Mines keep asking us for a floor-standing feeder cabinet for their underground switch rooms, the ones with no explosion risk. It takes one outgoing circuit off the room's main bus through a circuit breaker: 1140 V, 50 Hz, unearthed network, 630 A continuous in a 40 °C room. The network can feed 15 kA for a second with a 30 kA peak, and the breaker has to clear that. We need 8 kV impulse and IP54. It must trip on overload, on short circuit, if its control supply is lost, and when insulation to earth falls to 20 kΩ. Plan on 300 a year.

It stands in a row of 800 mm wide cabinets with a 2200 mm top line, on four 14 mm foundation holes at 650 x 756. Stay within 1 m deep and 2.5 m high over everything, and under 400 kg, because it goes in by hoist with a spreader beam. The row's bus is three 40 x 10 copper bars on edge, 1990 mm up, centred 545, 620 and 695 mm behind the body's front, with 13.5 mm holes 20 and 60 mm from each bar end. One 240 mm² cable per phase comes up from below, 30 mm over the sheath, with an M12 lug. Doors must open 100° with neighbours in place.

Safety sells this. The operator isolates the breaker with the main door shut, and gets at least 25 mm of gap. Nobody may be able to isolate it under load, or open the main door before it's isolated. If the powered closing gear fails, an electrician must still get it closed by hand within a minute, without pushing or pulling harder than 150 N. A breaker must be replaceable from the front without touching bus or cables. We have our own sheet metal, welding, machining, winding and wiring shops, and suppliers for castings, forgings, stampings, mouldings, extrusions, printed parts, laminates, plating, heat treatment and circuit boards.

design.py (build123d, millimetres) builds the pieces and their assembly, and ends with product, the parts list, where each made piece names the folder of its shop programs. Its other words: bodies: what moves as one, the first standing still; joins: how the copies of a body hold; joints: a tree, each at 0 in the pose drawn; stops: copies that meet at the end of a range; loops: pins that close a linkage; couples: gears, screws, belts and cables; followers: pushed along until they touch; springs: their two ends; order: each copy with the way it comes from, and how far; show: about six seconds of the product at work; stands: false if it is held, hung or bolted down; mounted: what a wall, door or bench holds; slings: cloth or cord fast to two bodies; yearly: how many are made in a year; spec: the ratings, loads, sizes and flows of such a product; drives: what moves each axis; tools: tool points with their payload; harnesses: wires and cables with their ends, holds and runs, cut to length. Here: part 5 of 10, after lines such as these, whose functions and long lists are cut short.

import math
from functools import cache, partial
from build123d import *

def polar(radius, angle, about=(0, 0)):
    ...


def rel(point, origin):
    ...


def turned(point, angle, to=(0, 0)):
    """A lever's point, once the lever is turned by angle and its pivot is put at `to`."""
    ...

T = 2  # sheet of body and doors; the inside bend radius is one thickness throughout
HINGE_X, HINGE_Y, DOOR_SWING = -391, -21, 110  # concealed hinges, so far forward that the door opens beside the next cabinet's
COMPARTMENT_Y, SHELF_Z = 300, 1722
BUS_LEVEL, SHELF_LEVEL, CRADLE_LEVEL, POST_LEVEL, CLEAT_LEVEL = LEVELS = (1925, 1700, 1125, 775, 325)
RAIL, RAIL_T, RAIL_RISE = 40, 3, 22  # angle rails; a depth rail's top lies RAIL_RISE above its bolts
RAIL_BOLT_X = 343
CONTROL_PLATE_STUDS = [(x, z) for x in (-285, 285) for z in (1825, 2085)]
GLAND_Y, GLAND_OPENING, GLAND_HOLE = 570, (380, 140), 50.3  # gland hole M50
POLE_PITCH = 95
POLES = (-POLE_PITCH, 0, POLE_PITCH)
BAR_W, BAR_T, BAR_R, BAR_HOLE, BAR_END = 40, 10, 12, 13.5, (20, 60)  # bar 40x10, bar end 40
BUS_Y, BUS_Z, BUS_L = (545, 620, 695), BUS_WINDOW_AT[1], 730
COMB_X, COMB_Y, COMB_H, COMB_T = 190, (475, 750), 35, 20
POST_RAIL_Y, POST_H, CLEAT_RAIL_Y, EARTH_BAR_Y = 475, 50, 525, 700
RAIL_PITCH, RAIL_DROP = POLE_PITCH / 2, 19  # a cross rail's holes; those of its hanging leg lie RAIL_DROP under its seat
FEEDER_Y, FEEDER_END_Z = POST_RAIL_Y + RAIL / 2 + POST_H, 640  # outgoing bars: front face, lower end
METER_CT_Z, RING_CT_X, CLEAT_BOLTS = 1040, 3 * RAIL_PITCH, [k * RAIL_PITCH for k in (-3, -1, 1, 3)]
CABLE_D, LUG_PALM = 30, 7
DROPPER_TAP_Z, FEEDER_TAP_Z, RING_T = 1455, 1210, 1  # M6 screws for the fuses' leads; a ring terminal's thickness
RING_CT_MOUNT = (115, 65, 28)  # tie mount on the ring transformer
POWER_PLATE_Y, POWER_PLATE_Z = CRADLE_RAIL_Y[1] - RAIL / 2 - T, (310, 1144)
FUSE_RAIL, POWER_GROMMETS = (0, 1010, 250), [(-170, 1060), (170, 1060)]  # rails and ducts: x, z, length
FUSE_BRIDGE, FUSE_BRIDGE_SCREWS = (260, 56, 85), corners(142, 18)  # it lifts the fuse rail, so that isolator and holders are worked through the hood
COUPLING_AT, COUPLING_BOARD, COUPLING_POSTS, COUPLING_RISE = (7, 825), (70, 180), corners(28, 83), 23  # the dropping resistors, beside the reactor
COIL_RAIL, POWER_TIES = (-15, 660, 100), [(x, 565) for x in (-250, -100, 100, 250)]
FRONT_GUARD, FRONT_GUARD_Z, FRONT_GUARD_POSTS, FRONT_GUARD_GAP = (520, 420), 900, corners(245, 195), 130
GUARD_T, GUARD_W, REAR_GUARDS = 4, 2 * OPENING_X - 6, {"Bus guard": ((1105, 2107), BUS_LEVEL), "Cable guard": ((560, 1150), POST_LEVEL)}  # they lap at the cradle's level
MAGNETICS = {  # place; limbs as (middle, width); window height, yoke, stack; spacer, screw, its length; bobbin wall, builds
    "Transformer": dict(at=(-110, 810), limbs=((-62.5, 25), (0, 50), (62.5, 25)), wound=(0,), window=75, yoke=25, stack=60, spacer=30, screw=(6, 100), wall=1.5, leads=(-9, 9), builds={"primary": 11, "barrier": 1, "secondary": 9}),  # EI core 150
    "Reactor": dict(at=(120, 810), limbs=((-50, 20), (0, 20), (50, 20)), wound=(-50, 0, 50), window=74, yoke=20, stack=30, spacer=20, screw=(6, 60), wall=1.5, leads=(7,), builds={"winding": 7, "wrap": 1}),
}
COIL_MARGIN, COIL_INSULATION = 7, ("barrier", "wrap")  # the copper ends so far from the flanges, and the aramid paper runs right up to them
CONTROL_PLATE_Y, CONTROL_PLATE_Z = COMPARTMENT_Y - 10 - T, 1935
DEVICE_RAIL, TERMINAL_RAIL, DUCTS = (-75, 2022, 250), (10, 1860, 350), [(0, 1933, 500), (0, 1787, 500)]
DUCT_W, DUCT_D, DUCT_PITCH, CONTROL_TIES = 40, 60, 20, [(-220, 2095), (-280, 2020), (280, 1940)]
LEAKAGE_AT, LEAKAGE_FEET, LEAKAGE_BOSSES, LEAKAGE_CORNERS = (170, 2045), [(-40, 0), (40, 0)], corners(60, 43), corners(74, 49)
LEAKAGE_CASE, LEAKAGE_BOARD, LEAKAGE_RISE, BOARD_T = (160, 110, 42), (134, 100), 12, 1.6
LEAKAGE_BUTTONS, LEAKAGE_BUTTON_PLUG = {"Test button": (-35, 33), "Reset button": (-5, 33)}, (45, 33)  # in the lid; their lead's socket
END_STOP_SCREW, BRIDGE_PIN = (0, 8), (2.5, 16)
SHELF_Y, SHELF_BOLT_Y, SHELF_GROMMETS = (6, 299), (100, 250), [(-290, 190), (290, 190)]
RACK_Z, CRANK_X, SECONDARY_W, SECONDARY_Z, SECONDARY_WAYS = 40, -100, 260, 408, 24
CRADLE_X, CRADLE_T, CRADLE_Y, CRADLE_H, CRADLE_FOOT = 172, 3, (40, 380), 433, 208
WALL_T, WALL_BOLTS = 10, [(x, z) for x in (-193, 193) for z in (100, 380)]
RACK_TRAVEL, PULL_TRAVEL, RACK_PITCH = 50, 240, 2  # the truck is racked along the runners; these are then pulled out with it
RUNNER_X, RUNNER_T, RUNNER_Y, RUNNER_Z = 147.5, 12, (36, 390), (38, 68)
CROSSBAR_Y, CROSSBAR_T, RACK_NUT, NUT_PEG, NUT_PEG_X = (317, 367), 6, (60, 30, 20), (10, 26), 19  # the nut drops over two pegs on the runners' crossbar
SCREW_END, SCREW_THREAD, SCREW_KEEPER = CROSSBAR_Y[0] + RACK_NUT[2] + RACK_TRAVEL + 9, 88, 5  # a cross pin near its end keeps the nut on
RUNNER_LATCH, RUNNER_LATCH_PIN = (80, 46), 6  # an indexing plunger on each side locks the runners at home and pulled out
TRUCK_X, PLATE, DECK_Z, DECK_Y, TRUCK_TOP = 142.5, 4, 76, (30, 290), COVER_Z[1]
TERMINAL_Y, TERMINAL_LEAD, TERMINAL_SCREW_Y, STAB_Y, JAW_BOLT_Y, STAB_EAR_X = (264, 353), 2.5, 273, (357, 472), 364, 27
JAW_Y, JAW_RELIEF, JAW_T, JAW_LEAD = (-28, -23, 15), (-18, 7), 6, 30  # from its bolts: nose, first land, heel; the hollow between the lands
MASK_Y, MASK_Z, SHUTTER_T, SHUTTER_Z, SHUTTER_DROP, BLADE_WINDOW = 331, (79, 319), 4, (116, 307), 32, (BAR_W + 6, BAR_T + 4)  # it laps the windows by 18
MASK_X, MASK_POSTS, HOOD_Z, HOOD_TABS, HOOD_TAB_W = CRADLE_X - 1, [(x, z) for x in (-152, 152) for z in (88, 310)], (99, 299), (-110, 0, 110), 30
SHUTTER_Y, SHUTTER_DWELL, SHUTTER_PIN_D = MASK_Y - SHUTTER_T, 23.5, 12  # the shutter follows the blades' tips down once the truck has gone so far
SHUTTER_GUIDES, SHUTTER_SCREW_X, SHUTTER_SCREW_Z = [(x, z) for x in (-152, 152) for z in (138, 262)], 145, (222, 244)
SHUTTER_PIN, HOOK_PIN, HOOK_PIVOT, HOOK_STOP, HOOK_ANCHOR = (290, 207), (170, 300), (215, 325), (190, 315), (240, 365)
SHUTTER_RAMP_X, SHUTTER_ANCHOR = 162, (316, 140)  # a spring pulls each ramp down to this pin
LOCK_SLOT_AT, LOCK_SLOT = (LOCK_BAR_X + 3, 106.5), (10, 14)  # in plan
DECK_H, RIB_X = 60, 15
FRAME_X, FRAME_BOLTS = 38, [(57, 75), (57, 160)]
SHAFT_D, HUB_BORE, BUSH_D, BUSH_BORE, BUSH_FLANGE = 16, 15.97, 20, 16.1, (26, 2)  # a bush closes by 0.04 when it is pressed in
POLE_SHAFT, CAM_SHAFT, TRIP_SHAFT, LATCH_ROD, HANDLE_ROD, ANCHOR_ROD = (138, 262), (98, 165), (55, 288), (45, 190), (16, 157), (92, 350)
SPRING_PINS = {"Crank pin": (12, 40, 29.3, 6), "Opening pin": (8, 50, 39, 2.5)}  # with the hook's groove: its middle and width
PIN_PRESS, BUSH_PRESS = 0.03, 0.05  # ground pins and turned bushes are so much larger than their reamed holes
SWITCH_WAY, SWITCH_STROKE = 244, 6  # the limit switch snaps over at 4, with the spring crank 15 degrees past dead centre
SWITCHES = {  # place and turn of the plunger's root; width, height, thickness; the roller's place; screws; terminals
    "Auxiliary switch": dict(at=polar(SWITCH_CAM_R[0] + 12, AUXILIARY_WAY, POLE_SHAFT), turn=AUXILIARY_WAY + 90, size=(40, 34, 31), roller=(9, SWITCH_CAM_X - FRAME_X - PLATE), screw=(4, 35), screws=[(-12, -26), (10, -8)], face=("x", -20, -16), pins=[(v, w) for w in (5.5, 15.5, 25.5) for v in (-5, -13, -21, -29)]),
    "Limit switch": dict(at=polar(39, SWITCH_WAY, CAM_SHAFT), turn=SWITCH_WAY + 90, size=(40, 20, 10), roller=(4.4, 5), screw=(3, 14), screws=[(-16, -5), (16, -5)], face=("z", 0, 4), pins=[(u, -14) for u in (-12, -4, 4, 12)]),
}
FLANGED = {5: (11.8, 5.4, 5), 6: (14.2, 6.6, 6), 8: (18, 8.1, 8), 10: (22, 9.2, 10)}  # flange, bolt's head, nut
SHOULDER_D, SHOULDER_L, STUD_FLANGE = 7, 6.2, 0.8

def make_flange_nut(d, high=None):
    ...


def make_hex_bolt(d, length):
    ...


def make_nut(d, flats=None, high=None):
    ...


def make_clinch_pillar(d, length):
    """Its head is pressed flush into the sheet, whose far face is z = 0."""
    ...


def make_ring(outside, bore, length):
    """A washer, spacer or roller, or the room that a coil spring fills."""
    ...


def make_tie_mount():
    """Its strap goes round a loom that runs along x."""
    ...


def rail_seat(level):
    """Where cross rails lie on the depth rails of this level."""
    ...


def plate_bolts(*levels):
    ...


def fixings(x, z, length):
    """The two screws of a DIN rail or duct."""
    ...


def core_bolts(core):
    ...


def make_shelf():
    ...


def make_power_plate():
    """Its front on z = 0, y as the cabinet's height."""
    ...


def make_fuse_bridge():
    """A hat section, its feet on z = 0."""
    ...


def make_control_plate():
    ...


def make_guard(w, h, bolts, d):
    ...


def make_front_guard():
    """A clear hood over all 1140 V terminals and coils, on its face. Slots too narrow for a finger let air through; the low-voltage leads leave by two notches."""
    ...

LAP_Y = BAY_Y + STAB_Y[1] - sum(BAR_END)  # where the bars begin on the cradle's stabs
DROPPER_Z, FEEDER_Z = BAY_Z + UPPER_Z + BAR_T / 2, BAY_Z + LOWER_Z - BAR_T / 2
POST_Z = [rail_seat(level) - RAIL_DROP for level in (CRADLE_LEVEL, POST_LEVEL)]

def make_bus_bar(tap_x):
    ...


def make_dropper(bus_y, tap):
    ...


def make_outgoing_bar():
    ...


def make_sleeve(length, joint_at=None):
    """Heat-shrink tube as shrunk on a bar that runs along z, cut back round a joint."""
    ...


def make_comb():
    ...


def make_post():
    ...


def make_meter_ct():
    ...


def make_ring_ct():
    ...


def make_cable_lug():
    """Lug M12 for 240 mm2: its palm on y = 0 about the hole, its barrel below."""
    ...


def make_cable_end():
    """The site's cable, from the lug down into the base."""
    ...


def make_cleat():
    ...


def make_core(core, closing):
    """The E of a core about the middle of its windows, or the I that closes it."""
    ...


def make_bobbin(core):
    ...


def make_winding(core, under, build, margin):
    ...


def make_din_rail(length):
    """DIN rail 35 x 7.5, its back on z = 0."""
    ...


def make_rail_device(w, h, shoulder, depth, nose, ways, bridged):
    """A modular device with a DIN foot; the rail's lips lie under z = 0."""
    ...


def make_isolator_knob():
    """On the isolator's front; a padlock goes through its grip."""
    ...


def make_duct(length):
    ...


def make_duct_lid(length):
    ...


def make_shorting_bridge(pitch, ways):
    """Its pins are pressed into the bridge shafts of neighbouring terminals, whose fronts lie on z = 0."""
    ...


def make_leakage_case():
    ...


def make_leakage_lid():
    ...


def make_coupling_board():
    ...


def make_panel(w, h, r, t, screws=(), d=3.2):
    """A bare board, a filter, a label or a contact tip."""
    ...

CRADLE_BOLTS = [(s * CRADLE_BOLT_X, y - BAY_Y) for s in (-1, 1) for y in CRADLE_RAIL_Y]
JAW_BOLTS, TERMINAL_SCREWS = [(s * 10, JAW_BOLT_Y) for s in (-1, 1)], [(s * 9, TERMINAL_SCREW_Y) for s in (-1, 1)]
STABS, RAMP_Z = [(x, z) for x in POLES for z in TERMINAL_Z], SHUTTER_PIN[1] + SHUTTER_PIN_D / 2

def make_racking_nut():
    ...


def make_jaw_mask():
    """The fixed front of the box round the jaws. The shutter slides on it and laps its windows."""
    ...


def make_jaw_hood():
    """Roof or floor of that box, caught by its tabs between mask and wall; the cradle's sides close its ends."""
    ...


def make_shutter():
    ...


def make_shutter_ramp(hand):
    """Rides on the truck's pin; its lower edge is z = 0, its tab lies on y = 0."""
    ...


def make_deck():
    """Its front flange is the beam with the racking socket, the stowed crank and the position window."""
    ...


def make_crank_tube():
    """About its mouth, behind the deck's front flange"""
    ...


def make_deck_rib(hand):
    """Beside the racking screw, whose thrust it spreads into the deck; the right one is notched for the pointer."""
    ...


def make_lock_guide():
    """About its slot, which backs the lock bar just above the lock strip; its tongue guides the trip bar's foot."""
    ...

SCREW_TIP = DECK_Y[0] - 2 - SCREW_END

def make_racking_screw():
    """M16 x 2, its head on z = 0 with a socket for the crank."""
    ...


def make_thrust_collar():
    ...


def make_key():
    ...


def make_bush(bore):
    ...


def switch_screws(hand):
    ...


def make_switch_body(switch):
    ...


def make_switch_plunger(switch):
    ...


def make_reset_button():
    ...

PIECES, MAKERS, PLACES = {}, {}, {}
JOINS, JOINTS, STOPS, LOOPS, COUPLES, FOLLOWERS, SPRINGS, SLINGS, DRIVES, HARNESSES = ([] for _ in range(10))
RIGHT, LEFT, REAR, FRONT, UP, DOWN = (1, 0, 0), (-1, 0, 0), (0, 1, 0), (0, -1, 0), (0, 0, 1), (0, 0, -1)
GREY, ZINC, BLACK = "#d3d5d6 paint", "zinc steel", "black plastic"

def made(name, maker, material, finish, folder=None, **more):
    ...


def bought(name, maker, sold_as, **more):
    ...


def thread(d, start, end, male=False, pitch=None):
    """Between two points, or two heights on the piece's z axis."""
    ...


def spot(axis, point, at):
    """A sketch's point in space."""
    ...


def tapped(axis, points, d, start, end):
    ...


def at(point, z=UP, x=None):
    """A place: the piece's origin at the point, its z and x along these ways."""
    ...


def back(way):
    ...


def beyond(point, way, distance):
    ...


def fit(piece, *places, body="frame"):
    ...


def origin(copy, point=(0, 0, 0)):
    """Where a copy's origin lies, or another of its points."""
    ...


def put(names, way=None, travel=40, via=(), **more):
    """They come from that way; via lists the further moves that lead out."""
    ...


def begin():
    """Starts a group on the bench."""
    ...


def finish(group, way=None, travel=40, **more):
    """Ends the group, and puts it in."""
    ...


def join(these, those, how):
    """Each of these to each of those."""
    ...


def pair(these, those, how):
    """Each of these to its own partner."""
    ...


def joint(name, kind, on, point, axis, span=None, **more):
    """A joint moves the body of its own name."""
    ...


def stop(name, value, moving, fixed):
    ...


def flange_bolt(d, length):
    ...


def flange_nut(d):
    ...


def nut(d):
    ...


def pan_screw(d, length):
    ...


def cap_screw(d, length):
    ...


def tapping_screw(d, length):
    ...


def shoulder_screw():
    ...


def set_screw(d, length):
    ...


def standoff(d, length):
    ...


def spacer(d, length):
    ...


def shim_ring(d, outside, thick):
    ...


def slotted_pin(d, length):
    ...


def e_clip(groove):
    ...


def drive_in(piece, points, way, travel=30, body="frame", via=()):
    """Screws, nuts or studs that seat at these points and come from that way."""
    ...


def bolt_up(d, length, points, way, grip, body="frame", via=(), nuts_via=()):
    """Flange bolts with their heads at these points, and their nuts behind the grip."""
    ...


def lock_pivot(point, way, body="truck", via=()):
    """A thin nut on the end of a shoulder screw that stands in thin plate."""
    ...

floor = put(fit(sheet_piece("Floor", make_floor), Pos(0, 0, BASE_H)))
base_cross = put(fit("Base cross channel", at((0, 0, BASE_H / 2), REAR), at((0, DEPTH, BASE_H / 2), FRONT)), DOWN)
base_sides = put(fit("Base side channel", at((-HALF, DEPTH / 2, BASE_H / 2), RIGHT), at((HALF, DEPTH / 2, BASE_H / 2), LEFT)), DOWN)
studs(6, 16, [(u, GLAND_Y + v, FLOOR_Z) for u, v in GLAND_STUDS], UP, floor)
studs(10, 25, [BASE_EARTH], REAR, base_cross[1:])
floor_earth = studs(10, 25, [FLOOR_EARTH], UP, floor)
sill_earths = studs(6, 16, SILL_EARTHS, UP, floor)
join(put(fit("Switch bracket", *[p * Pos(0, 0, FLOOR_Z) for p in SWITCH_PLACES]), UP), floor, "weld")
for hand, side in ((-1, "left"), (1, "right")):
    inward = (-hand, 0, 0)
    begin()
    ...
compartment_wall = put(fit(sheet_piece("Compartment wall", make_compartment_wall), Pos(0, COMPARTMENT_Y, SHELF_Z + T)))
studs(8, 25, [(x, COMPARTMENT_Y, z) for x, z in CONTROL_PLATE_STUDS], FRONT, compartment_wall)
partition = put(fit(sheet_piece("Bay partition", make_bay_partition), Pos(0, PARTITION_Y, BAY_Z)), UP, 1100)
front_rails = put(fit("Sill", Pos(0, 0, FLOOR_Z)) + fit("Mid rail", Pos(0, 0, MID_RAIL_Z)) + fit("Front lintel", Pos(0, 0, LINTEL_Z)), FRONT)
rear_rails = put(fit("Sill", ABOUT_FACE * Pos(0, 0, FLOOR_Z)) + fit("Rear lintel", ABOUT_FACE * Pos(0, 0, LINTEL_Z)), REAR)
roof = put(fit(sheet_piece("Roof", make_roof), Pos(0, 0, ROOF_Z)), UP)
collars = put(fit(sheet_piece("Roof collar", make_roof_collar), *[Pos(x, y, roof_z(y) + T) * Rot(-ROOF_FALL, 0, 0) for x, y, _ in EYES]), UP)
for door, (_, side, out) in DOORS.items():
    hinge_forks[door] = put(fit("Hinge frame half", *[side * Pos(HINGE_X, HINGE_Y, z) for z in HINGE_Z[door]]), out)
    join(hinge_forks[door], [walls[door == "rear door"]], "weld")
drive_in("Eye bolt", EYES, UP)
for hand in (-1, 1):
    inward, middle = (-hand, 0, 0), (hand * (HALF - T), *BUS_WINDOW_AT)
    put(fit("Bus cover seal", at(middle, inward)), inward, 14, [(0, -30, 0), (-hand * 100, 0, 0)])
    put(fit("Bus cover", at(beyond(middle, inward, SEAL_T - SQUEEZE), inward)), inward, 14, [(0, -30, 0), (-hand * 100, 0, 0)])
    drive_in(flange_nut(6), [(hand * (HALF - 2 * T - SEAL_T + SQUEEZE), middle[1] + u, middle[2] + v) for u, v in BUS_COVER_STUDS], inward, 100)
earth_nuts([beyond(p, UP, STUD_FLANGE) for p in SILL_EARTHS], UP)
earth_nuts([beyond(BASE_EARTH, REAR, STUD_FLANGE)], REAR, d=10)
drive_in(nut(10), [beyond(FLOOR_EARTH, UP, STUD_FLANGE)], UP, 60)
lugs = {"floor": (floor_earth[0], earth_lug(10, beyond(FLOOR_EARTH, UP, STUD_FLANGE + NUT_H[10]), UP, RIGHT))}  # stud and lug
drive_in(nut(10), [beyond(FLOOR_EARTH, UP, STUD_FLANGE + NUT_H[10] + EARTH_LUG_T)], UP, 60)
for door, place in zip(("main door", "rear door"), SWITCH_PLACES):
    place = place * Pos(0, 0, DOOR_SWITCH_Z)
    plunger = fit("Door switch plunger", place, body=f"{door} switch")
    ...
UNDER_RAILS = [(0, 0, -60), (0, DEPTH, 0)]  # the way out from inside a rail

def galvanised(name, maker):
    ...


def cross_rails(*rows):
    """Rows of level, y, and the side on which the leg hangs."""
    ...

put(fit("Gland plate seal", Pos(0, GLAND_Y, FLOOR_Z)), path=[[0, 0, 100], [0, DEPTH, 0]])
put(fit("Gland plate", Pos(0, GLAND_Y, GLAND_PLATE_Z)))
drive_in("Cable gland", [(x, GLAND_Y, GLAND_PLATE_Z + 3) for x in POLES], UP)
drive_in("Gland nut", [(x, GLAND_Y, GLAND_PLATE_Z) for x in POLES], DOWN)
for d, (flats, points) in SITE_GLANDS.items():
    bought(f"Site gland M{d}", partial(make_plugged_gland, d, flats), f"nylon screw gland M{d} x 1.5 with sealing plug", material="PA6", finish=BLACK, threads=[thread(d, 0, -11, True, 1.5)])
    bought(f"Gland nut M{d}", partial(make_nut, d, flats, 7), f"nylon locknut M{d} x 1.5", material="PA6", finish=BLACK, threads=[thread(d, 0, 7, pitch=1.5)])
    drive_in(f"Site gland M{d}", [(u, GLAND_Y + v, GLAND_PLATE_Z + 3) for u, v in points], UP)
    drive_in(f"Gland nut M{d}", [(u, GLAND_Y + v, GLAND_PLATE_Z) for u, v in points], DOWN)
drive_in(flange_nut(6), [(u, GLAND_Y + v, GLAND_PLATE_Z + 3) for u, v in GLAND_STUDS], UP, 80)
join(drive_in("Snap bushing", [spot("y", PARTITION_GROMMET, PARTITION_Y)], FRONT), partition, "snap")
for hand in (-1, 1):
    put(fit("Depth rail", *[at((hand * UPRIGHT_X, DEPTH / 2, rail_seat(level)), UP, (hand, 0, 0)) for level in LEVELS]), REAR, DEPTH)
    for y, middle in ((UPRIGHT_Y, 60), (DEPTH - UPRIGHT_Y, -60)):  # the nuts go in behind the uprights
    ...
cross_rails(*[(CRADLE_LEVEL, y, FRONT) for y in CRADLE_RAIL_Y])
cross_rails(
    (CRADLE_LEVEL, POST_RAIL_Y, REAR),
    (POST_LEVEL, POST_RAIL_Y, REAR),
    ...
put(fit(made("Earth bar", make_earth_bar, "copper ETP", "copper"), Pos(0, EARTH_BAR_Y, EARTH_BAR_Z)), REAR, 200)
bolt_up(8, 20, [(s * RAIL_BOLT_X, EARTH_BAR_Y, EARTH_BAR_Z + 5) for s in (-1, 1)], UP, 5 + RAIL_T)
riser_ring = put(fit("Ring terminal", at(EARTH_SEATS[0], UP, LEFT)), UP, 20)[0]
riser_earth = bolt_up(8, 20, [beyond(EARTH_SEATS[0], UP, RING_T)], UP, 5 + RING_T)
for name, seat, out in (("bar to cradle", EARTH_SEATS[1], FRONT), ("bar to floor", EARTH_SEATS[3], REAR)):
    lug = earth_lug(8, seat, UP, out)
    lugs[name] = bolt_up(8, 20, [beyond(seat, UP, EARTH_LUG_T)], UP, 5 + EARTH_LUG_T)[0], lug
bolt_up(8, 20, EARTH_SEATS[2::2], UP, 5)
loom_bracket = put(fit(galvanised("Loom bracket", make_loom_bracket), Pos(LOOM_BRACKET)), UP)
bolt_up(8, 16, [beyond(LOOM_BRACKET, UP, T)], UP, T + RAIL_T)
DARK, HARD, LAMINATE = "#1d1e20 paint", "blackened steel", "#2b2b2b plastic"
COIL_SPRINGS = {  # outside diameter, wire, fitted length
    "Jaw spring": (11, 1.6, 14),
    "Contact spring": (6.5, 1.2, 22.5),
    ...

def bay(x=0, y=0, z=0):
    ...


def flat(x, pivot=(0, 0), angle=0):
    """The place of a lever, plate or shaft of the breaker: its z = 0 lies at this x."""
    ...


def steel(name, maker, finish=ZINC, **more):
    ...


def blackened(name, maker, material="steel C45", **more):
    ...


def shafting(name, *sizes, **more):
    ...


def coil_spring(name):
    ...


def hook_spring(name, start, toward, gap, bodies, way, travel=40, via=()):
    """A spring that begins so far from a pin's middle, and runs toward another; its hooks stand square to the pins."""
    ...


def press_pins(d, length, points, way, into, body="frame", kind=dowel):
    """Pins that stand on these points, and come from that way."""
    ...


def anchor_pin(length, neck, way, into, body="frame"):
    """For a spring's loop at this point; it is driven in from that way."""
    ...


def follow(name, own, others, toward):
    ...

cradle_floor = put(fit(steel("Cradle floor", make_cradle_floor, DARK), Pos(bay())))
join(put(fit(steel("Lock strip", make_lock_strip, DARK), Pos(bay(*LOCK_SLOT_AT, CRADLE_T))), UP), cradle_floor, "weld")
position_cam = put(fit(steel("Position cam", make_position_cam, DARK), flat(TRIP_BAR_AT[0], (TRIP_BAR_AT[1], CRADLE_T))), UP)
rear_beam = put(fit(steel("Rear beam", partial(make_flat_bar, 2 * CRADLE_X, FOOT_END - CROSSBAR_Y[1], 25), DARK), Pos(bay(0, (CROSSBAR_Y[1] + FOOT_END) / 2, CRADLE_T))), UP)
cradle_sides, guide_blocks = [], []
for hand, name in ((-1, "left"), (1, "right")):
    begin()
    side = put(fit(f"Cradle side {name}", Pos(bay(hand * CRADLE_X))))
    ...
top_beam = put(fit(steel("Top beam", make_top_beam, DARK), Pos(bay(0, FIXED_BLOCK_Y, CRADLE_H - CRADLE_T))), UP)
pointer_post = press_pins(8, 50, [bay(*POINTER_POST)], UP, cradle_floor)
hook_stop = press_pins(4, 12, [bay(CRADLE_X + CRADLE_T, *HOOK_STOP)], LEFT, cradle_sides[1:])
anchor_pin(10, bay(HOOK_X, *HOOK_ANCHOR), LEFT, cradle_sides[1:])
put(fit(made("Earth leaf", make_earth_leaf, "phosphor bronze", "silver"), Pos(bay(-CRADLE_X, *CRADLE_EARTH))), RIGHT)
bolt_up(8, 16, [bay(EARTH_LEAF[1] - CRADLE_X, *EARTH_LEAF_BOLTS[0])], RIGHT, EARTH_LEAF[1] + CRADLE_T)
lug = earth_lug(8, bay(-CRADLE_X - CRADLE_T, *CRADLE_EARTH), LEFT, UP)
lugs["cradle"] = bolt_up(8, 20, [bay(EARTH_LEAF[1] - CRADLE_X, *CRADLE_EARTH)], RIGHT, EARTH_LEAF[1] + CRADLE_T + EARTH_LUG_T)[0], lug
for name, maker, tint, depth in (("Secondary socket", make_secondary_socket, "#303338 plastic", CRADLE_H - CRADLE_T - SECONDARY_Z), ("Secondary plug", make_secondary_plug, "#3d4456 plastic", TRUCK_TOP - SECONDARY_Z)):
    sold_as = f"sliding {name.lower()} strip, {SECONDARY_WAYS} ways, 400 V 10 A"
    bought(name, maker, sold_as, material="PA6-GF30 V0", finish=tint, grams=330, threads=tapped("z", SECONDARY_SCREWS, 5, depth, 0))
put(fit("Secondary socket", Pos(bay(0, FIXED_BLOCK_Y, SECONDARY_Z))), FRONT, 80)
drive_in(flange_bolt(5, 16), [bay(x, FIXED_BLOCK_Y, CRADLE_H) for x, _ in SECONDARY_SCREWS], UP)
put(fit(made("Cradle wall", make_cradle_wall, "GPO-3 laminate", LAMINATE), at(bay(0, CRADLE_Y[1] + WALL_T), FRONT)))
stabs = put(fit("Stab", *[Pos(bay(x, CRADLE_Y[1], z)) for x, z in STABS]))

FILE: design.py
for way in (UP, DOWN):
    put(fit("Jaw", *[at(beyond(bay(x, JAW_BOLT_Y, z), way, BAR_T / 2), way, (way[2], 0, 0)) for x, z in STABS]), way, 20)
JAW_TOPS = [bay(x + u, y, z + BAR_T / 2 + JAW_T) for x, z in STABS for u, y in JAW_BOLTS]
drive_in(coil_spring("Jaw spring"), JAW_TOPS, UP, 20)
drive_in(flange_bolt(5, 45), [beyond(p, DOWN, BAR_T + 2 * JAW_T) for p in JAW_TOPS], DOWN, 46)
bought("Jaw nut", partial(make_flange_nut, 5, 6.2), "all-metal prevailing torque flange nut M5, class 8, zinc plated, DIN 6927", material="steel, class 8", finish=ZINC, threads=[thread(5, 0, 6.2)])
drive_in("Jaw nut", [beyond(p, UP, COIL_SPRINGS["Jaw spring"][2]) for p in JAW_TOPS], UP, 10)
finish("stabs", FRONT, 110)
drive_in(cap_screw(5, 20), [bay(x + s * STAB_EAR_X, CRADLE_Y[1] + WALL_T, z) for x, z in STABS for s in (-1, 1)], REAR)
drive_in(standoff(5, CRADLE_Y[1] - MASK_Y - SHUTTER_T), [bay(x, CRADLE_Y[1], z) for x, z in MASK_POSTS], FRONT)
drive_in(cap_screw(5, 20), [bay(x, CRADLE_Y[1] + WALL_T, z) for x, z in MASK_POSTS], REAR)
put(fit(made("Jaw hood", make_jaw_hood, "GPO-3 laminate", LAMINATE), *[Pos(bay(0, (MASK_Y + SHUTTER_T + CRADLE_Y[1]) / 2, z)) for z in HOOD_Z]), FRONT, 60)
begin()
put(fit(made("Jaw mask", make_jaw_mask, "GPO-3 laminate", LAMINATE), at(bay(0, MASK_Y + SHUTTER_T), FRONT)))
begin()
SHUTTER_FACE = SHUTTER_Y - 0.1
shutter = put(fit(made("Shutter", make_shutter, "GPO-3 laminate", "#8f1d1d plastic"), at(bay(0, SHUTTER_FACE + SHUTTER_T), FRONT), body="shutter"))
for hand, name in ((-1, "left"), (1, "right")):
    piece = steel(f"Shutter ramp {name}", partial(make_shutter_ramp, hand), DARK)
    ramp = put(fit(piece, Pos(bay(hand * SHUTTER_SCREW_X, SHUTTER_FACE, RAMP_Z)), body="shutter"), FRONT)
    drive_in(pan_screw(4, 12), [bay(hand * SHUTTER_SCREW_X, SHUTTER_FACE - 2, z) for z in SHUTTER_SCREW_Z], FRONT, body="shutter")
    drive_in(nut(4), [bay(hand * SHUTTER_SCREW_X, SHUTTER_FACE + SHUTTER_T, z) for z in SHUTTER_SCREW_Z], REAR, body="shutter")
finish("shutter", FRONT)
drive_in(shim_ring(SHOULDER_D, 13, 1.5), [bay(x, MASK_Y - SHOULDER_L + 1.5, z) for x, z in SHUTTER_GUIDES], FRONT)  # they leave the shutter 0.7 of play
shutter_guides = drive_in(shoulder_screw(), [bay(x, MASK_Y, z) for x, z in SHUTTER_GUIDES], FRONT)
for x, z in SHUTTER_GUIDES:
    lock_pivot(bay(x, MASK_Y + SHUTTER_T, z), REAR, "frame")
finish("jaw mask", FRONT)
drive_in(pan_screw(5, 12), [bay(x, MASK_Y, z) for x, z in MASK_POSTS], FRONT)
joint("shutter", "slide", "frame", bay(0, SHUTTER_Y, SHUTTER_PIN[1]), DOWN, (0, SHUTTER_DROP))
for value in (0, SHUTTER_DROP):
    stop("shutter", value, shutter, shutter_guides)
finish("cradle wall", REAR, 200)
bolt_up(8, 25, [bay(x, CRADLE_Y[1] + WALL_T, z) for x, z in WALL_BOLTS], REAR, WALL_T + CRADLE_T)
for side, inward in zip(cradle_sides, (RIGHT, LEFT)):
    neck = bay(-inward[0] * SHUTTER_RAMP_X, *SHUTTER_ANCHOR)
    anchor_pin(16, neck, inward, [side])
    hook_spring("Shutter spring", neck, beyond(neck, UP, 1), 2, ("frame", "shutter"), inward)
finish("cradle", FRONT, 560)
bolt_up(10, 25, [bay(*p, 2 * CRADLE_T) for p in CRADLE_BOLTS], UP, 2 * CRADLE_T + RAIL_T, nuts_via=UNDER_RAILS)


# ---------------------------------------------------------------- main circuit
def bar_joints(points, way, grip):
    """M12 bolts with a conical washer under head and nut."""
    washer = bought("Conical washer", partial(make_ring, 29, 13, 3), "conical spring washer DIN 6796 M12, pressed flat", material="spring steel", finish=ZINC)
    between_bars = [(POLE_PITCH / 2, 0, 0), (0, 0, 50), (0, 450, 0)]
    drive_in(washer, points, way, 5, via=between_bars)
    drive_in(bought("Bar bolt", partial(make_hex_bolt, 12, 40), "ISO4017 M12x40"), [beyond(p, way, 3) for p in points], way, 41, via=between_bars)
    drive_in(washer, [beyond(p, way, -grip) for p in points], back(way), 22, via=between_bars)
    drive_in(nut(12), [beyond(p, way, -grip - 3) for p in points], back(way), 20, via=between_bars)


def sleeve(name, colour, length, joint_at=None):
    return bought(f"{name} sleeve {colour}", partial(make_sleeve, length, joint_at), f"heat-shrink busbar tube 50/25, 3.6 kV, {colour}, {length} long", material="polyolefin", finish=f"{colour} plastic", grams=round(0.09 * length))


PHASES = list(zip("ABC", ("yellow", "green", "red"), POLES, BUS_Y))
bought("Bar post", make_post, "busbar insulator 50 high M10", material="BMC", finish="red plastic", grams=154.7, threads=[thread(10, POST_H, POST_H - 17.5), thread(10, 0, 17.5)])
drive_in("Bar post", [(x, FEEDER_Y - POST_H, z) for x in POLES for z in POST_Z], REAR)
drive_in(flange_bolt(10, 16), [(x, FEEDER_Y - POST_H - RAIL_T, z) for x in POLES for z in POST_Z], FRONT, 20, via=UNDER_RAILS)
FEEDER_TAPS, DROPPER_TAPS = [(x, FEEDER_Y, FEEDER_TAP_Z) for x in POLES], [(x, y - 1.5 * BAR_T, DROPPER_TAP_Z) for _, _, x, y in PHASES[:2]]
made("Outgoing bar", make_outgoing_bar, "copper ETP", "copper", threads=tapped("y", [(0, FEEDER_TAP_Z - FEEDER_Z)], 6, FEEDER_Y - LAP_Y, FEEDER_Y + BAR_T - LAP_Y))
bought("Metering transformer", make_meter_ct, "bar-clamped current transformer 600/5, 1.2 kV, for bar 40 x 10", material="PC", finish=BLACK, grams=380, threads=[thread(5, (0, s * 14, 36), (0, s * 9, 36)) for s in (-1, 1)])
bought("Ring transformer", make_ring_ct, "zero-sequence current transformer, window 290 x 70", material="cast epoxy", finish="#6b3a22 plastic", grams=3200)
RING_CT_Z = rail_seat(POST_LEVEL) + RAIL_T
begin()
ring_ct = put(fit("Ring transformer", Pos(0, FEEDER_Y + BAR_T / 2, RING_CT_Z)))
bought("Tie mount", make_tie_mount, "self-adhesive cable tie mount 25 x 25", material="PA6", finish="white plastic", grams=2)
ring_mount = drive_in("Tie mount", [origin(ring_ct[0], RING_CT_MOUNT)], REAR)
join(ring_mount, ring_ct, "glue")
for phase, colour, x, _ in PHASES:
    begin()
    bar = put(fit("Outgoing bar", Pos(x, LAP_Y, FEEDER_Z)))
    drive_in(flange_bolt(6, 12), [beyond(p, FRONT, RING_T) for p in FEEDER_TAPS if p[0] == x], FRONT)
    put(fit("Metering transformer", Pos(x, FEEDER_Y + BAR_T / 2, METER_CT_Z)), DOWN, 460)
    for way in (FRONT, REAR):
        drive_in(set_screw(5, 12), [beyond((x, FEEDER_Y + BAR_T / 2, METER_CT_Z + 36), way, BAR_T / 2 + 12)], way)
    join(put(fit(sleeve("Outgoing", colour, 220), Pos(x, FEEDER_Y + BAR_T / 2, METER_CT_Z - 120)), DOWN, 400), bar, "press")
    finish(f"outgoing bar {phase}", UP, 250)
finish("outgoing bars", REAR, 450)
drive_in(flange_bolt(10, 25), [(x, FEEDER_Y + BAR_T, z) for x in POLES for z in POST_Z], REAR)
bolt_up(8, 25, [(s * RING_CT_X, POST_RAIL_Y, RING_CT_Z + 8) for s in (-1, 1)], UP, 8 + RAIL_T)
bar_joints([(x, LAP_Y + e, FEEDER_Z + BAR_T) for x in POLES for e in BAR_END], UP, 2 * BAR_T)

for phase, colour, x, y in PHASES:
    begin()
    taps = [p for p in DROPPER_TAPS if p[0] == x]
    threads = tapped("y", [(0, z - DROPPER_Z) for _, _, z in taps], 6, y - 1.5 * BAR_T - LAP_Y, y - 0.5 * BAR_T - LAP_Y)
    bar = put(fit(made(f"Dropper {phase}", partial(make_dropper, y, bool(taps)), "copper ETP", "copper", threads=threads), Pos(x, LAP_Y, DROPPER_Z)))
    join(put(fit(sleeve("Dropper", colour, 480), Pos(x, y - BAR_T, (DROPPER_TAP_Z + BUS_Z) / 2)), UP, 600), bar, "press")
    if taps:
        drive_in(flange_bolt(6, 12), [beyond(p, FRONT, RING_T) for p in taps], FRONT)
    finish(f"dropper {phase}", REAR, 450)
bar_joints([(x, LAP_Y + e, DROPPER_Z - BAR_T) for x in POLES for e in BAR_END], DOWN, 2 * BAR_T)
cross_rails((BUS_LEVEL, COMB_Y[1], REAR))
COMB_Z = rail_seat(BUS_LEVEL) + RAIL_T
made("Bus comb", make_comb, "GPO-3 laminate", "#2b2b2b plastic")
put(fit("Bus comb", *[Pos(s * COMB_X, sum(COMB_Y) / 2, COMB_Z) for s in (-1, 1)]), REAR, 400)
for phase, colour, x, y in PHASES:
    begin()
    made("Outer bus bar" if x else "Middle bus bar", partial(make_bus_bar, abs(x)), "copper ETP", "copper")
    bar = put(fit("Outer bus bar" if x else "Middle bus bar", Pos(0, y, BUS_Z) * Rot(0, 0, 180 * (x < 0))))
    join(put(fit(sleeve("Bus", colour, BUS_L - 180, x), at((0, y, BUS_Z), RIGHT, UP)), RIGHT, BUS_L), bar, "press")
    finish(f"bus bar {phase}", path=[[0, 0, 50], [0, 350, 0]])
for _, _, x, y in PHASES:
    bar_joints([(x, y - 1.5 * BAR_T, BUS_Z)], FRONT, 2 * BAR_T)
COMB_GAP, COMB_BOLTS = 2 * (BUS_Z - COMB_Z - COMB_H), [(s * COMB_X, y) for s in (-1, 1) for y in COMB_Y]
drive_in(spacer(10, COMB_GAP), [(*p, COMB_Z + COMB_H) for p in COMB_BOLTS], UP)
put(fit("Bus comb", *[Pos(s * COMB_X, sum(COMB_Y) / 2, 2 * BUS_Z - COMB_Z) * Rot(0, 180, 0) for s in (-1, 1)]), path=[[0, 0, 30], [0, 400, 0]])
bolt_up(10, 100, [(*p, COMB_Z - RAIL_T) for p in COMB_BOLTS], DOWN, 2 * (BUS_Z - COMB_Z) + RAIL_T, via=UNDER_RAILS)

LUG_Z, CLEAT_Z = FEEDER_END_Z + BAR_END[0], rail_seat(CLEAT_LEVEL) - RAIL_DROP
made("Cable cleat", make_cleat, "GPO-3 laminate", "#2b2b2b plastic")
bought("Site cable", make_cable_end, "single-core mining cable 240 mm2, 1.9/3.3 kV", material="copper in a sheath", finish="black rubber", grams=1700)
bought("Cable lug", make_cable_lug, "compression lug 240 mm2, M12, tinned", material="copper", finish="tin", grams=220)
put(fit("Cable cleat", Pos(0, GLAND_Y, CLEAT_Z) * Rot(0, 0, 180)), REAR, 60, UNDER_RAILS)
cables = put(fit("Site cable", *[Pos(x, GLAND_Y, LUG_Z) for x in POLES]), DOWN, 650)
pair(put(fit("Cable lug", *[Pos(x, FEEDER_Y + BAR_T, LUG_Z) for x in POLES]), UP, 50), cables, "crimp")
bar_joints([(x, FEEDER_Y, LUG_Z) for x in POLES], FRONT, BAR_T + LUG_PALM)
put(fit("Cable cleat", Pos(0, GLAND_Y, CLEAT_Z)), REAR, 60, UNDER_RAILS)
CLEAT_GRIP = 2 * (GLAND_Y - CLEAT_RAIL_Y - RAIL / 2)
bolt_up(8, 65, [(x, GLAND_Y + CLEAT_GRIP / 2, CLEAT_Z) for x in CLEAT_BOLTS], REAR, CLEAT_GRIP + RAIL_T, nuts_via=UNDER_RAILS)

# ---------------------------------------------------------------- auxiliaries
RAIL_DEVICES = {  # as sold; width, height, shoulder, depth, nose, ways; finish; grams
    "Fuse holder": ("rail fuse holder with link 10x85, 1500 V, 2 A", (22, 124, 36, 56, 98, 1), "light grey plastic", 95),
    "Control isolator": ("rail switch-disconnector 2-pole, 1500 V 16 A, with padlockable rotary knob", (54, 90, 36, 56, 45, 2), "light grey plastic", 180),
    "Control breaker": ("miniature breaker 2-pole C1.6 400 V", (35.6, 85, 44, 68, 45, 2), "white plastic", 200),
    "Signal breaker": ("miniature breaker 2-pole C1 400 V", (35.6, 85, 44, 68, 45, 2), "white plastic", 200),
    "Control relay": ("rail relay, coil 220 V AC, 2 changeover 8 A", (27, 80, 28, 66, 36, 4), "#d9a441 plastic", 90),
    "Terminal": ("feed-through terminal 4 mm2, 800 V", (6.2, 48, 32, 42, 33, 1), "grey plastic", 9),
    "Earth terminal": ("earth terminal 4 mm2, clamped on its rail", (6.2, 48, 32, 42, 33, 1), "#8fbf2f plastic", 20),
    "End stop": ("screwed end stop for 35 mm rail", (9.5, 46, 24, 30, 30, 0), "dark grey plastic", 10),
}


def mouths(copy, side):
    """A rail device's wire entries on its upper or lower side, from left to right."""
    (w, h, shoulder, _, _, ways), (x, y, z) = RAIL_DEVICES[copy.rpartition("-")[0]][1], origin(copy)
    return [(x + (k + 0.5) * w / ways - w / 2, y - 0.55 * shoulder, z + side[2] * h / 2) for k in range(ways)]


def tap_in(points, y, head_gap):
    drive_in(tapping_screw(4.2, 9.5), [(x, y - head_gap, z) for x, z in points], FRONT, DUCT_D + 20)


def equip_rail(row, y, devices):
    """Gives the devices' copies, from left to right."""
    (x, z, length), fitted = row, []
    put(fit(bought(f"DIN rail {length}", partial(make_din_rail, length), f"slotted top-hat rail 35 x 7.5, {length} long", material="steel", finish=ZINC), at((x, y, z), FRONT)), FRONT)
    tap_in(fixings(*row), y, 1)
    devices = ["End stop", *devices, "End stop"]
    x -= sum(RAIL_DEVICES[name][1][0] for name in devices) / 2
    for name in devices:
        sold_as, sizes, colour, grams = RAIL_DEVICES[name]
        bought(name, partial(make_rail_device, *sizes, "terminal" in sold_as), sold_as, material="PA6-GF30 V0", finish=colour, grams=grams, threads=tapped("z", [END_STOP_SCREW] * (name == "End stop"), 3, 0, 12))
        fitted += put(fit(name, at((x + sizes[0] / 2, y - 7.5, z), FRONT)), RIGHT, length)
        if name == "End stop":
            drive_in(set_screw(3, 16), [(x + sizes[0] / 2, y - 1 - 16, z + END_STOP_SCREW[1])], FRONT, 60)
        x += sizes[0]
    return fitted[1:-1]


begin()
plate = put(fit(galvanised("Power plate", make_power_plate), at((0, POWER_PLATE_Y, 0), FRONT)))
join(drive_in("Snap bushing", [(x, POWER_PLATE_Y, z) for x, z in POWER_GROMMETS], FRONT), plate, "snap")
drive_in(galvanised("Fuse bridge", make_fuse_bridge), [spot("y", FUSE_RAIL[:2], POWER_PLATE_Y)], FRONT)
tap_in([turned(p, 0, FUSE_RAIL[:2]) for p in FUSE_BRIDGE_SCREWS], POWER_PLATE_Y, T)
isolator, *fuses = equip_rail(FUSE_RAIL, POWER_PLATE_Y - FUSE_BRIDGE[2], ["Control isolator"] + ["Fuse holder"] * 6)
sold_as, sizes, *_ = RAIL_DEVICES["Control isolator"]
bought("Isolator knob", make_isolator_knob, sold_as, material="PA6", finish="red plastic", grams=12)
knob = drive_in("Isolator knob", [origin(isolator, (0, 0, sizes[3]))], FRONT, body="control isolator")
joint("control isolator", "hinge", "frame", origin(knob[0]), FRONT, (0, 90), after={"main door": DOOR_SWING}, holds_by=[*knob, isolator])
coil_terminals = equip_rail(COIL_RAIL, POWER_PLATE_Y, ["Terminal"] * 2)
COUPLING_FEET = [spot("y", turned(p, 0, COUPLING_AT), POWER_PLATE_Y) for p in COUPLING_POSTS]
bought("Clinch pillar", partial(make_clinch_pillar, 4, COUPLING_RISE), f"blind self-clinching pillar M4 x {COUPLING_RISE + T}", material="steel", finish=ZINC, threads=[thread(4, COUPLING_RISE, COUPLING_RISE - 12)])
join(put(fit("Clinch pillar", *[at(p, FRONT) for p in COUPLING_FEET]), REAR), plate, "press")  # they earth the board
made("Coupling board", make_coupling_board, "FR4", "green plastic")
coupling = drive_in("Coupling board", [spot("y", COUPLING_AT, POWER_PLATE_Y - COUPLING_RISE)], FRONT)[0]
drive_in(pan_screw(4, 10), [beyond(p, FRONT, COUPLING_RISE + BOARD_T) for p in COUPLING_FEET], FRONT)
for name, core in MAGNETICS.items():
    (d, length), feet = core["screw"], [spot("y", turned(p, 0, core["at"]), POWER_PLATE_Y) for p in core_bolts(core)]
    place = at(spot("y", core["at"], POWER_PLATE_Y - core["spacer"]), FRONT)
    coils = [place * Pos(x, 0, core["stack"] / 2) * Rot(90, 0, 0) for x in core["wound"]]
    drive_in(spacer(d, core["spacer"]), feet, FRONT)
    begin()
    limbs = put(fit(made(f"{name} core", partial(make_core, core, False), "electrical steel M400-50A", "dark grey paint"), place))
    made(f"{name} bobbin", partial(make_bobbin, core), "PA6-GF30 V0", "white plastic")
    for k, coil in enumerate(coils):
        begin()
        inner, under = put(fit(f"{name} bobbin", coil)), 0
        for kind, build in core["builds"].items():
            margin, *stuff = (0, "insulation winding", "#e4d9b4 plastic") if kind in COIL_INSULATION else (COIL_MARGIN, "copper winding", "copper")
            winding = put(fit(made(f"{name} {kind}", partial(make_winding, core, under, build, margin), *stuff), coil), in_place="wound")
            join(winding, inner, "glue")  # varnish
            inner, under = winding, under + build
        finish(f"{name.lower()} coil {k + 1}", UP, 100)
    join(put(fit(made(f"{name} yoke", partial(make_core, core, True), "electrical steel M400-50A", "dark grey paint"), place), UP), limbs, "glue")  # varnish
    finish(name.lower(), FRONT)
    drive_in(cap_screw(d, length), [beyond(p, FRONT, core["spacer"] + core["stack"]) for p in feet], FRONT, length + 5)
    drive_in(flange_nut(d), [beyond(p, REAR, T) for p in feet], REAR)
GUARD_FEET = [(u, POWER_PLATE_Y, FRONT_GUARD_Z + v) for u, v in FRONT_GUARD_POSTS]
drive_in(standoff(6, FRONT_GUARD_GAP), GUARD_FEET, FRONT)
drive_in(flange_bolt(6, 12), [beyond(p, REAR, T) for p in GUARD_FEET], REAR)
finish("power plate", FRONT, 30, via=[(0, 0, -60), (0, -450, 0)])
bolt_up(8, 16, [(x, POWER_PLATE_Y, z) for x, z in plate_bolts(CRADLE_LEVEL, CLEAT_LEVEL)], FRONT, T + RAIL_T, via=[(55, 0, 0), (0, 0, -40), (0, -450, 0)], nuts_via=UNDER_RAILS)

begin()
plate = put(fit(galvanised("Shelf", make_shelf), Pos(0, 0, SHELF_Z)))
join(drive_in("Snap bushing", [(*p, SHELF_Z + T) for p in SHELF_GROMMETS], UP), plate, "snap")
finish("shelf", path=[[0, 0, 45], [0, -350, 0]])
bolt_up(8, 16, [(s * RAIL_BOLT_X, y, SHELF_Z + T) for s in (-1, 1) for y in SHELF_BOLT_Y], UP, T + RAIL_T, via=[(0, 0, 50), (0, -350, 0)], nuts_via=[(0, 0, -60), (0, -350, 0)])

drive_in(spacer(10, COMPARTMENT_Y - CONTROL_PLATE_Y - T), [(x, COMPARTMENT_Y, z) for x, z in CONTROL_PLATE_STUDS], FRONT)
begin()
put(fit(galvanised("Control plate", make_control_plate), at((0, CONTROL_PLATE_Y, CONTROL_PLATE_Z), FRONT)))
control_devices = equip_rail(DEVICE_RAIL, CONTROL_PLATE_Y, ["Control breaker"] * 2 + ["Control relay"] * 5)
TERMINAL_PLAN = {  # the strip from left to right, in threes, by what is wired to its lower side; "-" is spare
    "left riser": ["TL TN PE", "HEALTHY REAR_SHUT -"],
    "door": ["L1 REMOTE COMMAND", "TRIP N2 PE", "OPEN SHUT CHARGED"],
    "site": ["L1 FAR_CLOSE FAR_TRIP", "ALARM1 ALARM2 -"],
    "cradle": ["OPEN SHUT CHARGED", "L2 N2 L1", "N1 CLOSE TRIP", "UV AUX1 AUX2", "STATE GND PE"],
    "right riser": ["REAR_SHUT DOORS_SHUT PE", "IA IB IC"],
}
STRIP_NETS = " ".join(group for groups in TERMINAL_PLAN.values() for group in groups).split()
strip = equip_rail(TERMINAL_RAIL, CONTROL_PLATE_Y, ["Earth terminal" if net == "PE" else "Terminal" for net in STRIP_NETS])
TERMINAL_W, TERMINAL_D = RAIL_DEVICES["Terminal"][1][::3]
bought("Shorting bridge", partial(make_shorting_bridge, TERMINAL_W, 4), "insulated plug-in bridge, 4 ways at 6.2", material="brass", finish="red plastic", grams=3)
bridge = drive_in("Shorting bridge", [origin(strip[-1], (-1.5 * TERMINAL_W, 0, TERMINAL_D))], FRONT)
join(bridge, strip[-4:], "press")  # it shorts and earths the metering transformers until a meter is wired in
DUCT = f"slotted wiring duct {DUCT_W} x {DUCT_D} with lid, {DUCTS[0][2]} long"
ducts = put(fit(bought("Duct", partial(make_duct, DUCTS[0][2]), DUCT, material="PVC", finish="grey plastic"), *[at((x, CONTROL_PLATE_Y, z), FRONT) for x, z, _ in DUCTS]), FRONT, 60)
tap_in([p for row in DUCTS for p in fixings(*row)], CONTROL_PLATE_Y, 1.5)

duct_lids = fit(bought("Duct lid", partial(make_duct_lid, DUCTS[0][2]), DUCT, material="PVC", finish="grey plastic"), *PLACES["Duct"])
put(fit(made("Leakage case", make_leakage_case, "ABS V0", "light grey plastic"), at(spot("y", LEAKAGE_AT, CONTROL_PLATE_Y), FRONT)), FRONT, 80)
tap_in([turned(p, 0, LEAKAGE_AT) for p in LEAKAGE_FEET], CONTROL_PLATE_Y, 2.5)
made("Leakage board", partial(make_panel, *LEAKAGE_BOARD, 2, BOARD_T, LEAKAGE_BOSSES), "FR4", "green plastic")


def on_leakage_case(points, rise):
    return [spot("y", turned(p, 0, LEAKAGE_AT), CONTROL_PLATE_Y - rise) for p in points]


drive_in("Leakage board", on_leakage_case([(0, 0)], LEAKAGE_RISE), FRONT, 80)
drive_in(tapping_screw(2.9, 9.5), on_leakage_case(LEAKAGE_BOSSES, LEAKAGE_RISE + BOARD_T), FRONT, 80)
begin()
drive_in(made("Leakage lid", make_leakage_lid, "PC", "clear"), on_leakage_case([(0, 0)], LEAKAGE_CASE[2]), FRONT)
for (name, point), colour in zip(LEAKAGE_BUTTONS.items(), ("black", "red")):
    bought(name, make_reset_button, f"sealed miniature push switch M8, {colour}, 1 NO", material="PA6", finish=f"{colour} plastic", grams=2, threads=[thread(8, 0, -9, True, 0.75)])
    drive_in(name, on_leakage_case([point], LEAKAGE_CASE[2] + 2), FRONT)
drive_in(bought("Switch nut", partial(make_nut, 8, 13, 4), "ISO4035 M8x0.75"), on_leakage_case(LEAKAGE_BUTTONS.values(), LEAKAGE_CASE[2]), REAR)
finish("leakage lid", FRONT, 80)
drive_in(tapping_screw(2.9, 9.5), on_leakage_case(LEAKAGE_CORNERS, LEAKAGE_CASE[2] + 2), FRONT, 80)
put(duct_lids[:1], FRONT, 60)
finish("control plate", FRONT, 350)
drive_in(flange_nut(8), [(x, CONTROL_PLATE_Y, z) for x, z in CONTROL_PLATE_STUDS], FRONT)

put(fit(made("Front guard", make_front_guard, "PC", "clear"), at((0, POWER_PLATE_Y - FRONT_GUARD_GAP - T, FRONT_GUARD_Z), REAR)), FRONT, 400)
drive_in(flange_bolt(6, 12), [beyond(p, FRONT, FRONT_GUARD_GAP + T) for p in GUARD_FEET], FRONT)

cross_rails((POST_LEVEL, COMB_Y[1], REAR), (CRADLE_LEVEL, COMB_Y[1], REAR))
REAR_GUARD_Y = COMB_Y[1] + RAIL / 2 + FLANGED[8][2]


def on_guard_bolts(layers, *levels):
    return [(x, REAR_GUARD_Y + layers * GUARD_T, z) for x, z in plate_bolts(*levels)]


bolt_up(8, 30, [(x, COMB_Y[1] + RAIL / 2 - RAIL_T, z) for x, z in plate_bolts(BUS_LEVEL, CRADLE_LEVEL, POST_LEVEL)], FRONT, RAIL_T, via=UNDER_RAILS)
drive_in(spacer(8, GUARD_T), on_guard_bolts(0, POST_LEVEL), REAR)
for layers, (name, ((low, high), level)) in enumerate(REAR_GUARDS.items(), 1):
    made(name, partial(make_guard, GUARD_W, high - low, [rel(p, (0, (low + high) / 2)) for p in plate_bolts(level, CRADLE_LEVEL)], 10), "PC", "clear")
    put(fit(name, at((0, REAR_GUARD_Y + layers * GUARD_T, (low + high) / 2), FRONT)), REAR, 80)
drive_in(flange_nut(8), on_guard_bolts(1, BUS_LEVEL) + on_guard_bolts(2, CRADLE_LEVEL, POST_LEVEL), REAR)


# ---------------------------------------------------------------- breaker: deck with racking screw
def pivot(name, point, x=0, on="truck", axis=RIGHT, span=None, **more):
    joint(name, "hinge", on, bay(x, *point), axis, span, **more)


def close_loop(a, b, point, x=0, **more):
    LOOPS.append({"between": [a, b], "at": list(bay(x, *point)), "axis": list(RIGHT), **more})


def bushes(points, way, plate, name="Bush", bore=BUSH_BORE):
    join(drive_in(made(name, partial(make_bush, bore), "bronze CuSn12", "bronze"), points, way, body="truck"), plate, "press")


def clips(groove, point, xs, body="truck", angle=0):
    put(fit(e_clip(groove), *[flat(x, point, angle) for x in xs], body=body), (0, *polar(-1, angle)), 20)


def set_key(centre, x, body):
    put(fit(bought("Key", make_key, "parallel key DIN 6885 A 5 x 5 x 10", material="steel C45", finish="steel"), flat(x, centre), body=body), FRONT, 10)


def fit_hub(hub, shaft, centre, x, body, way, angle=0):
    """Keys carry the torque. Hubs on a shaft's end are pressed on; the others slide to their places and are set with retaining compound."""
    there = put(fit(hub, flat(x, centre, angle), body=body), way, 170)
    join(there, shaft, "press" if hub in ("Spring crank", "Ratchet", "Rocker hub") else "glue")
    return there


def spring_pin(name, point, way, crank, body):
    """Pressed into a crank; its groove lies at this point."""
    d, length, *hook = SPRING_PINS[name]
    join(drive_in(shafting(name, d + PIN_PRESS, 0, length, hooks=[hook]), [beyond(point, way, -hook[0])], way, length + 10, body), crank, "press")


def fit_switch(name, sold_as, x, way, pressed, by):
    switch, body = SWITCHES[name], name.lower()
    place = flat(x, switch["at"], switch["turn"])
    case = fit(bought(f"{name} body", partial(make_switch_body, switch), sold_as, material="PC", finish="light grey plastic"), place, body="truck")
    plunger = fit(bought(f"{name} plunger", partial(make_switch_plunger, switch), sold_as, material="acetal", finish=BLACK), place, body=body)
    put(case + plunger, way)
    drive_in(pan_screw(*switch["screw"]), [bay(way[0] * (OUTSIDE + switch["size"][2]), *p) for p in switch_screws(way[0])[0]], way, 40, "truck")
    joint(body, "slide", "truck", origin(plunger[0], (0, *switch["roller"])), (0, *polar(1, switch["turn"] - 90)), (-pressed, SWITCH_STROKE - pressed))
    follow(body, plunger, [by], -1)


def key_on(hub, shaft, centre, x, key_x, body, way):
    set_key(centre, key_x, body)
    return fit_hub(hub, shaft, centre, x, body, way)


def shaft_spacer(x, length):
    tube = bought(f"Shaft spacer {length}", partial(make_ring, BUSH_D, SHAFT_D + 0.2, length), f"steel spacer {BUSH_D} x {SHAFT_D + 0.2} x {length}", material="steel", finish=ZINC)
    put(fit(tube, flat(x, POLE_SHAFT), body="pole shaft"), RIGHT, 150)


RACKED_OUT, UNLATCHED = {"racking screw": 360 * RACK_TRAVEL / RACK_PITCH}, {f"{side} runner latch": RUNNER_LATCH_PIN for side in ("left", "right")}
DISCONNECTED, WINDOW_OPEN = {"truck": RACK_TRAVEL}, {"window lock": 90, "window door": 120}
begin()
deck = put(fit(steel("Deck", make_deck, DARK), Pos(bay(0, sum(DECK_Y) / 2, DECK_Z)), body="truck"))
ribs = [put(fit(steel(f"Deck rib {name}", partial(make_deck_rib, hand), DARK), flat(x), body="truck"), DOWN, 70)[0] for hand, name, x in ((-1, "left", -RIB_X - PLATE), (1, "right", RIB_X))]
join(ribs, deck, "weld")
steel("Crank tube", make_crank_tube, DARK)
join(put(fit("Crank tube", at(bay(CRANK_X, DECK_Y[0] + 3, RACK_Z), REAR), body="truck"), DOWN), deck, "weld")
join(put(fit(steel("Lock guide", make_lock_guide, DARK), Pos(bay(*LOCK_SLOT_AT, DECK_Z - DECK_H)), body="truck"), DOWN), deck + ribs[:1], "weld")
joint("runners", "slide", "frame", bay(0, RUNNER_Y[0], sum(RUNNER_Z) / 2), FRONT, (0, PULL_TRAVEL), after=DISCONNECTED | {"main door": DOOR_SWING} | UNLATCHED)
joint("truck", "slide", "runners", bay(0, DECK_Y[0], RACK_Z), FRONT, (0, RACK_TRAVEL))
for y, way in zip(DECK_Y, (FRONT, REAR)):
    bushes([bay(0, y, RACK_Z)], way, deck)
drive_in(shim_ring(BUSH_D, 28, 1.5), [bay(0, DECK_Y[0] + 3, RACK_Z)], REAR, 5, "truck", [(0, 0, -60)])
SCREW_HEAD = bay(0, DECK_Y[0] - 2, RACK_Z)
collar = put(fit(blackened("Thrust collar", make_thrust_collar), at(beyond(SCREW_HEAD, REAR, 12.7), FRONT, UP), body="racking screw"), DOWN)
blackened("Racking screw", make_racking_screw, threads=[thread(SHAFT_D, SCREW_TIP, SCREW_TIP + SCREW_THREAD, True)])
racking_screw = put(fit("Racking screw", at(SCREW_HEAD, FRONT, UP), body="racking screw"), FRONT, 350)
press_pins(6, 24, [beyond(beyond(SCREW_HEAD, REAR, 12.7), UP, 12)], DOWN, collar + racking_screw, "racking screw")
made("Racking nut", make_racking_nut, "bronze CuSn12", "bronze", threads=[thread(SHAFT_D, 0, RACK_NUT[2])])
racking_nut = drive_in("Racking nut", [bay(0, CROSSBAR_Y[0], RACK_Z)], REAR, SCREW_THREAD, "runners")
press_pins(4, 20, [bay(0, SCREW_END - SCREW_KEEPER, RACK_Z - 10)], UP, racking_screw, "racking screw", slotted_pin)
# Behind the shut door, 25 turns rack the truck to its stop at disconnected; the screw fills its nut all the way
joint("racking screw", "hinge", "truck", SCREW_HEAD, FRONT, (0, RACKED_OUT["racking screw"]))
COUPLES.append({"follows": "truck", "drive": "racking screw", "ratio": RACK_PITCH / 360, "between": racking_nut + racking_screw})

# ---------------------------------------------------------------- breaker: the mechanism is stacked on its left plate
OUTSIDE = FRAME_X + PLATE
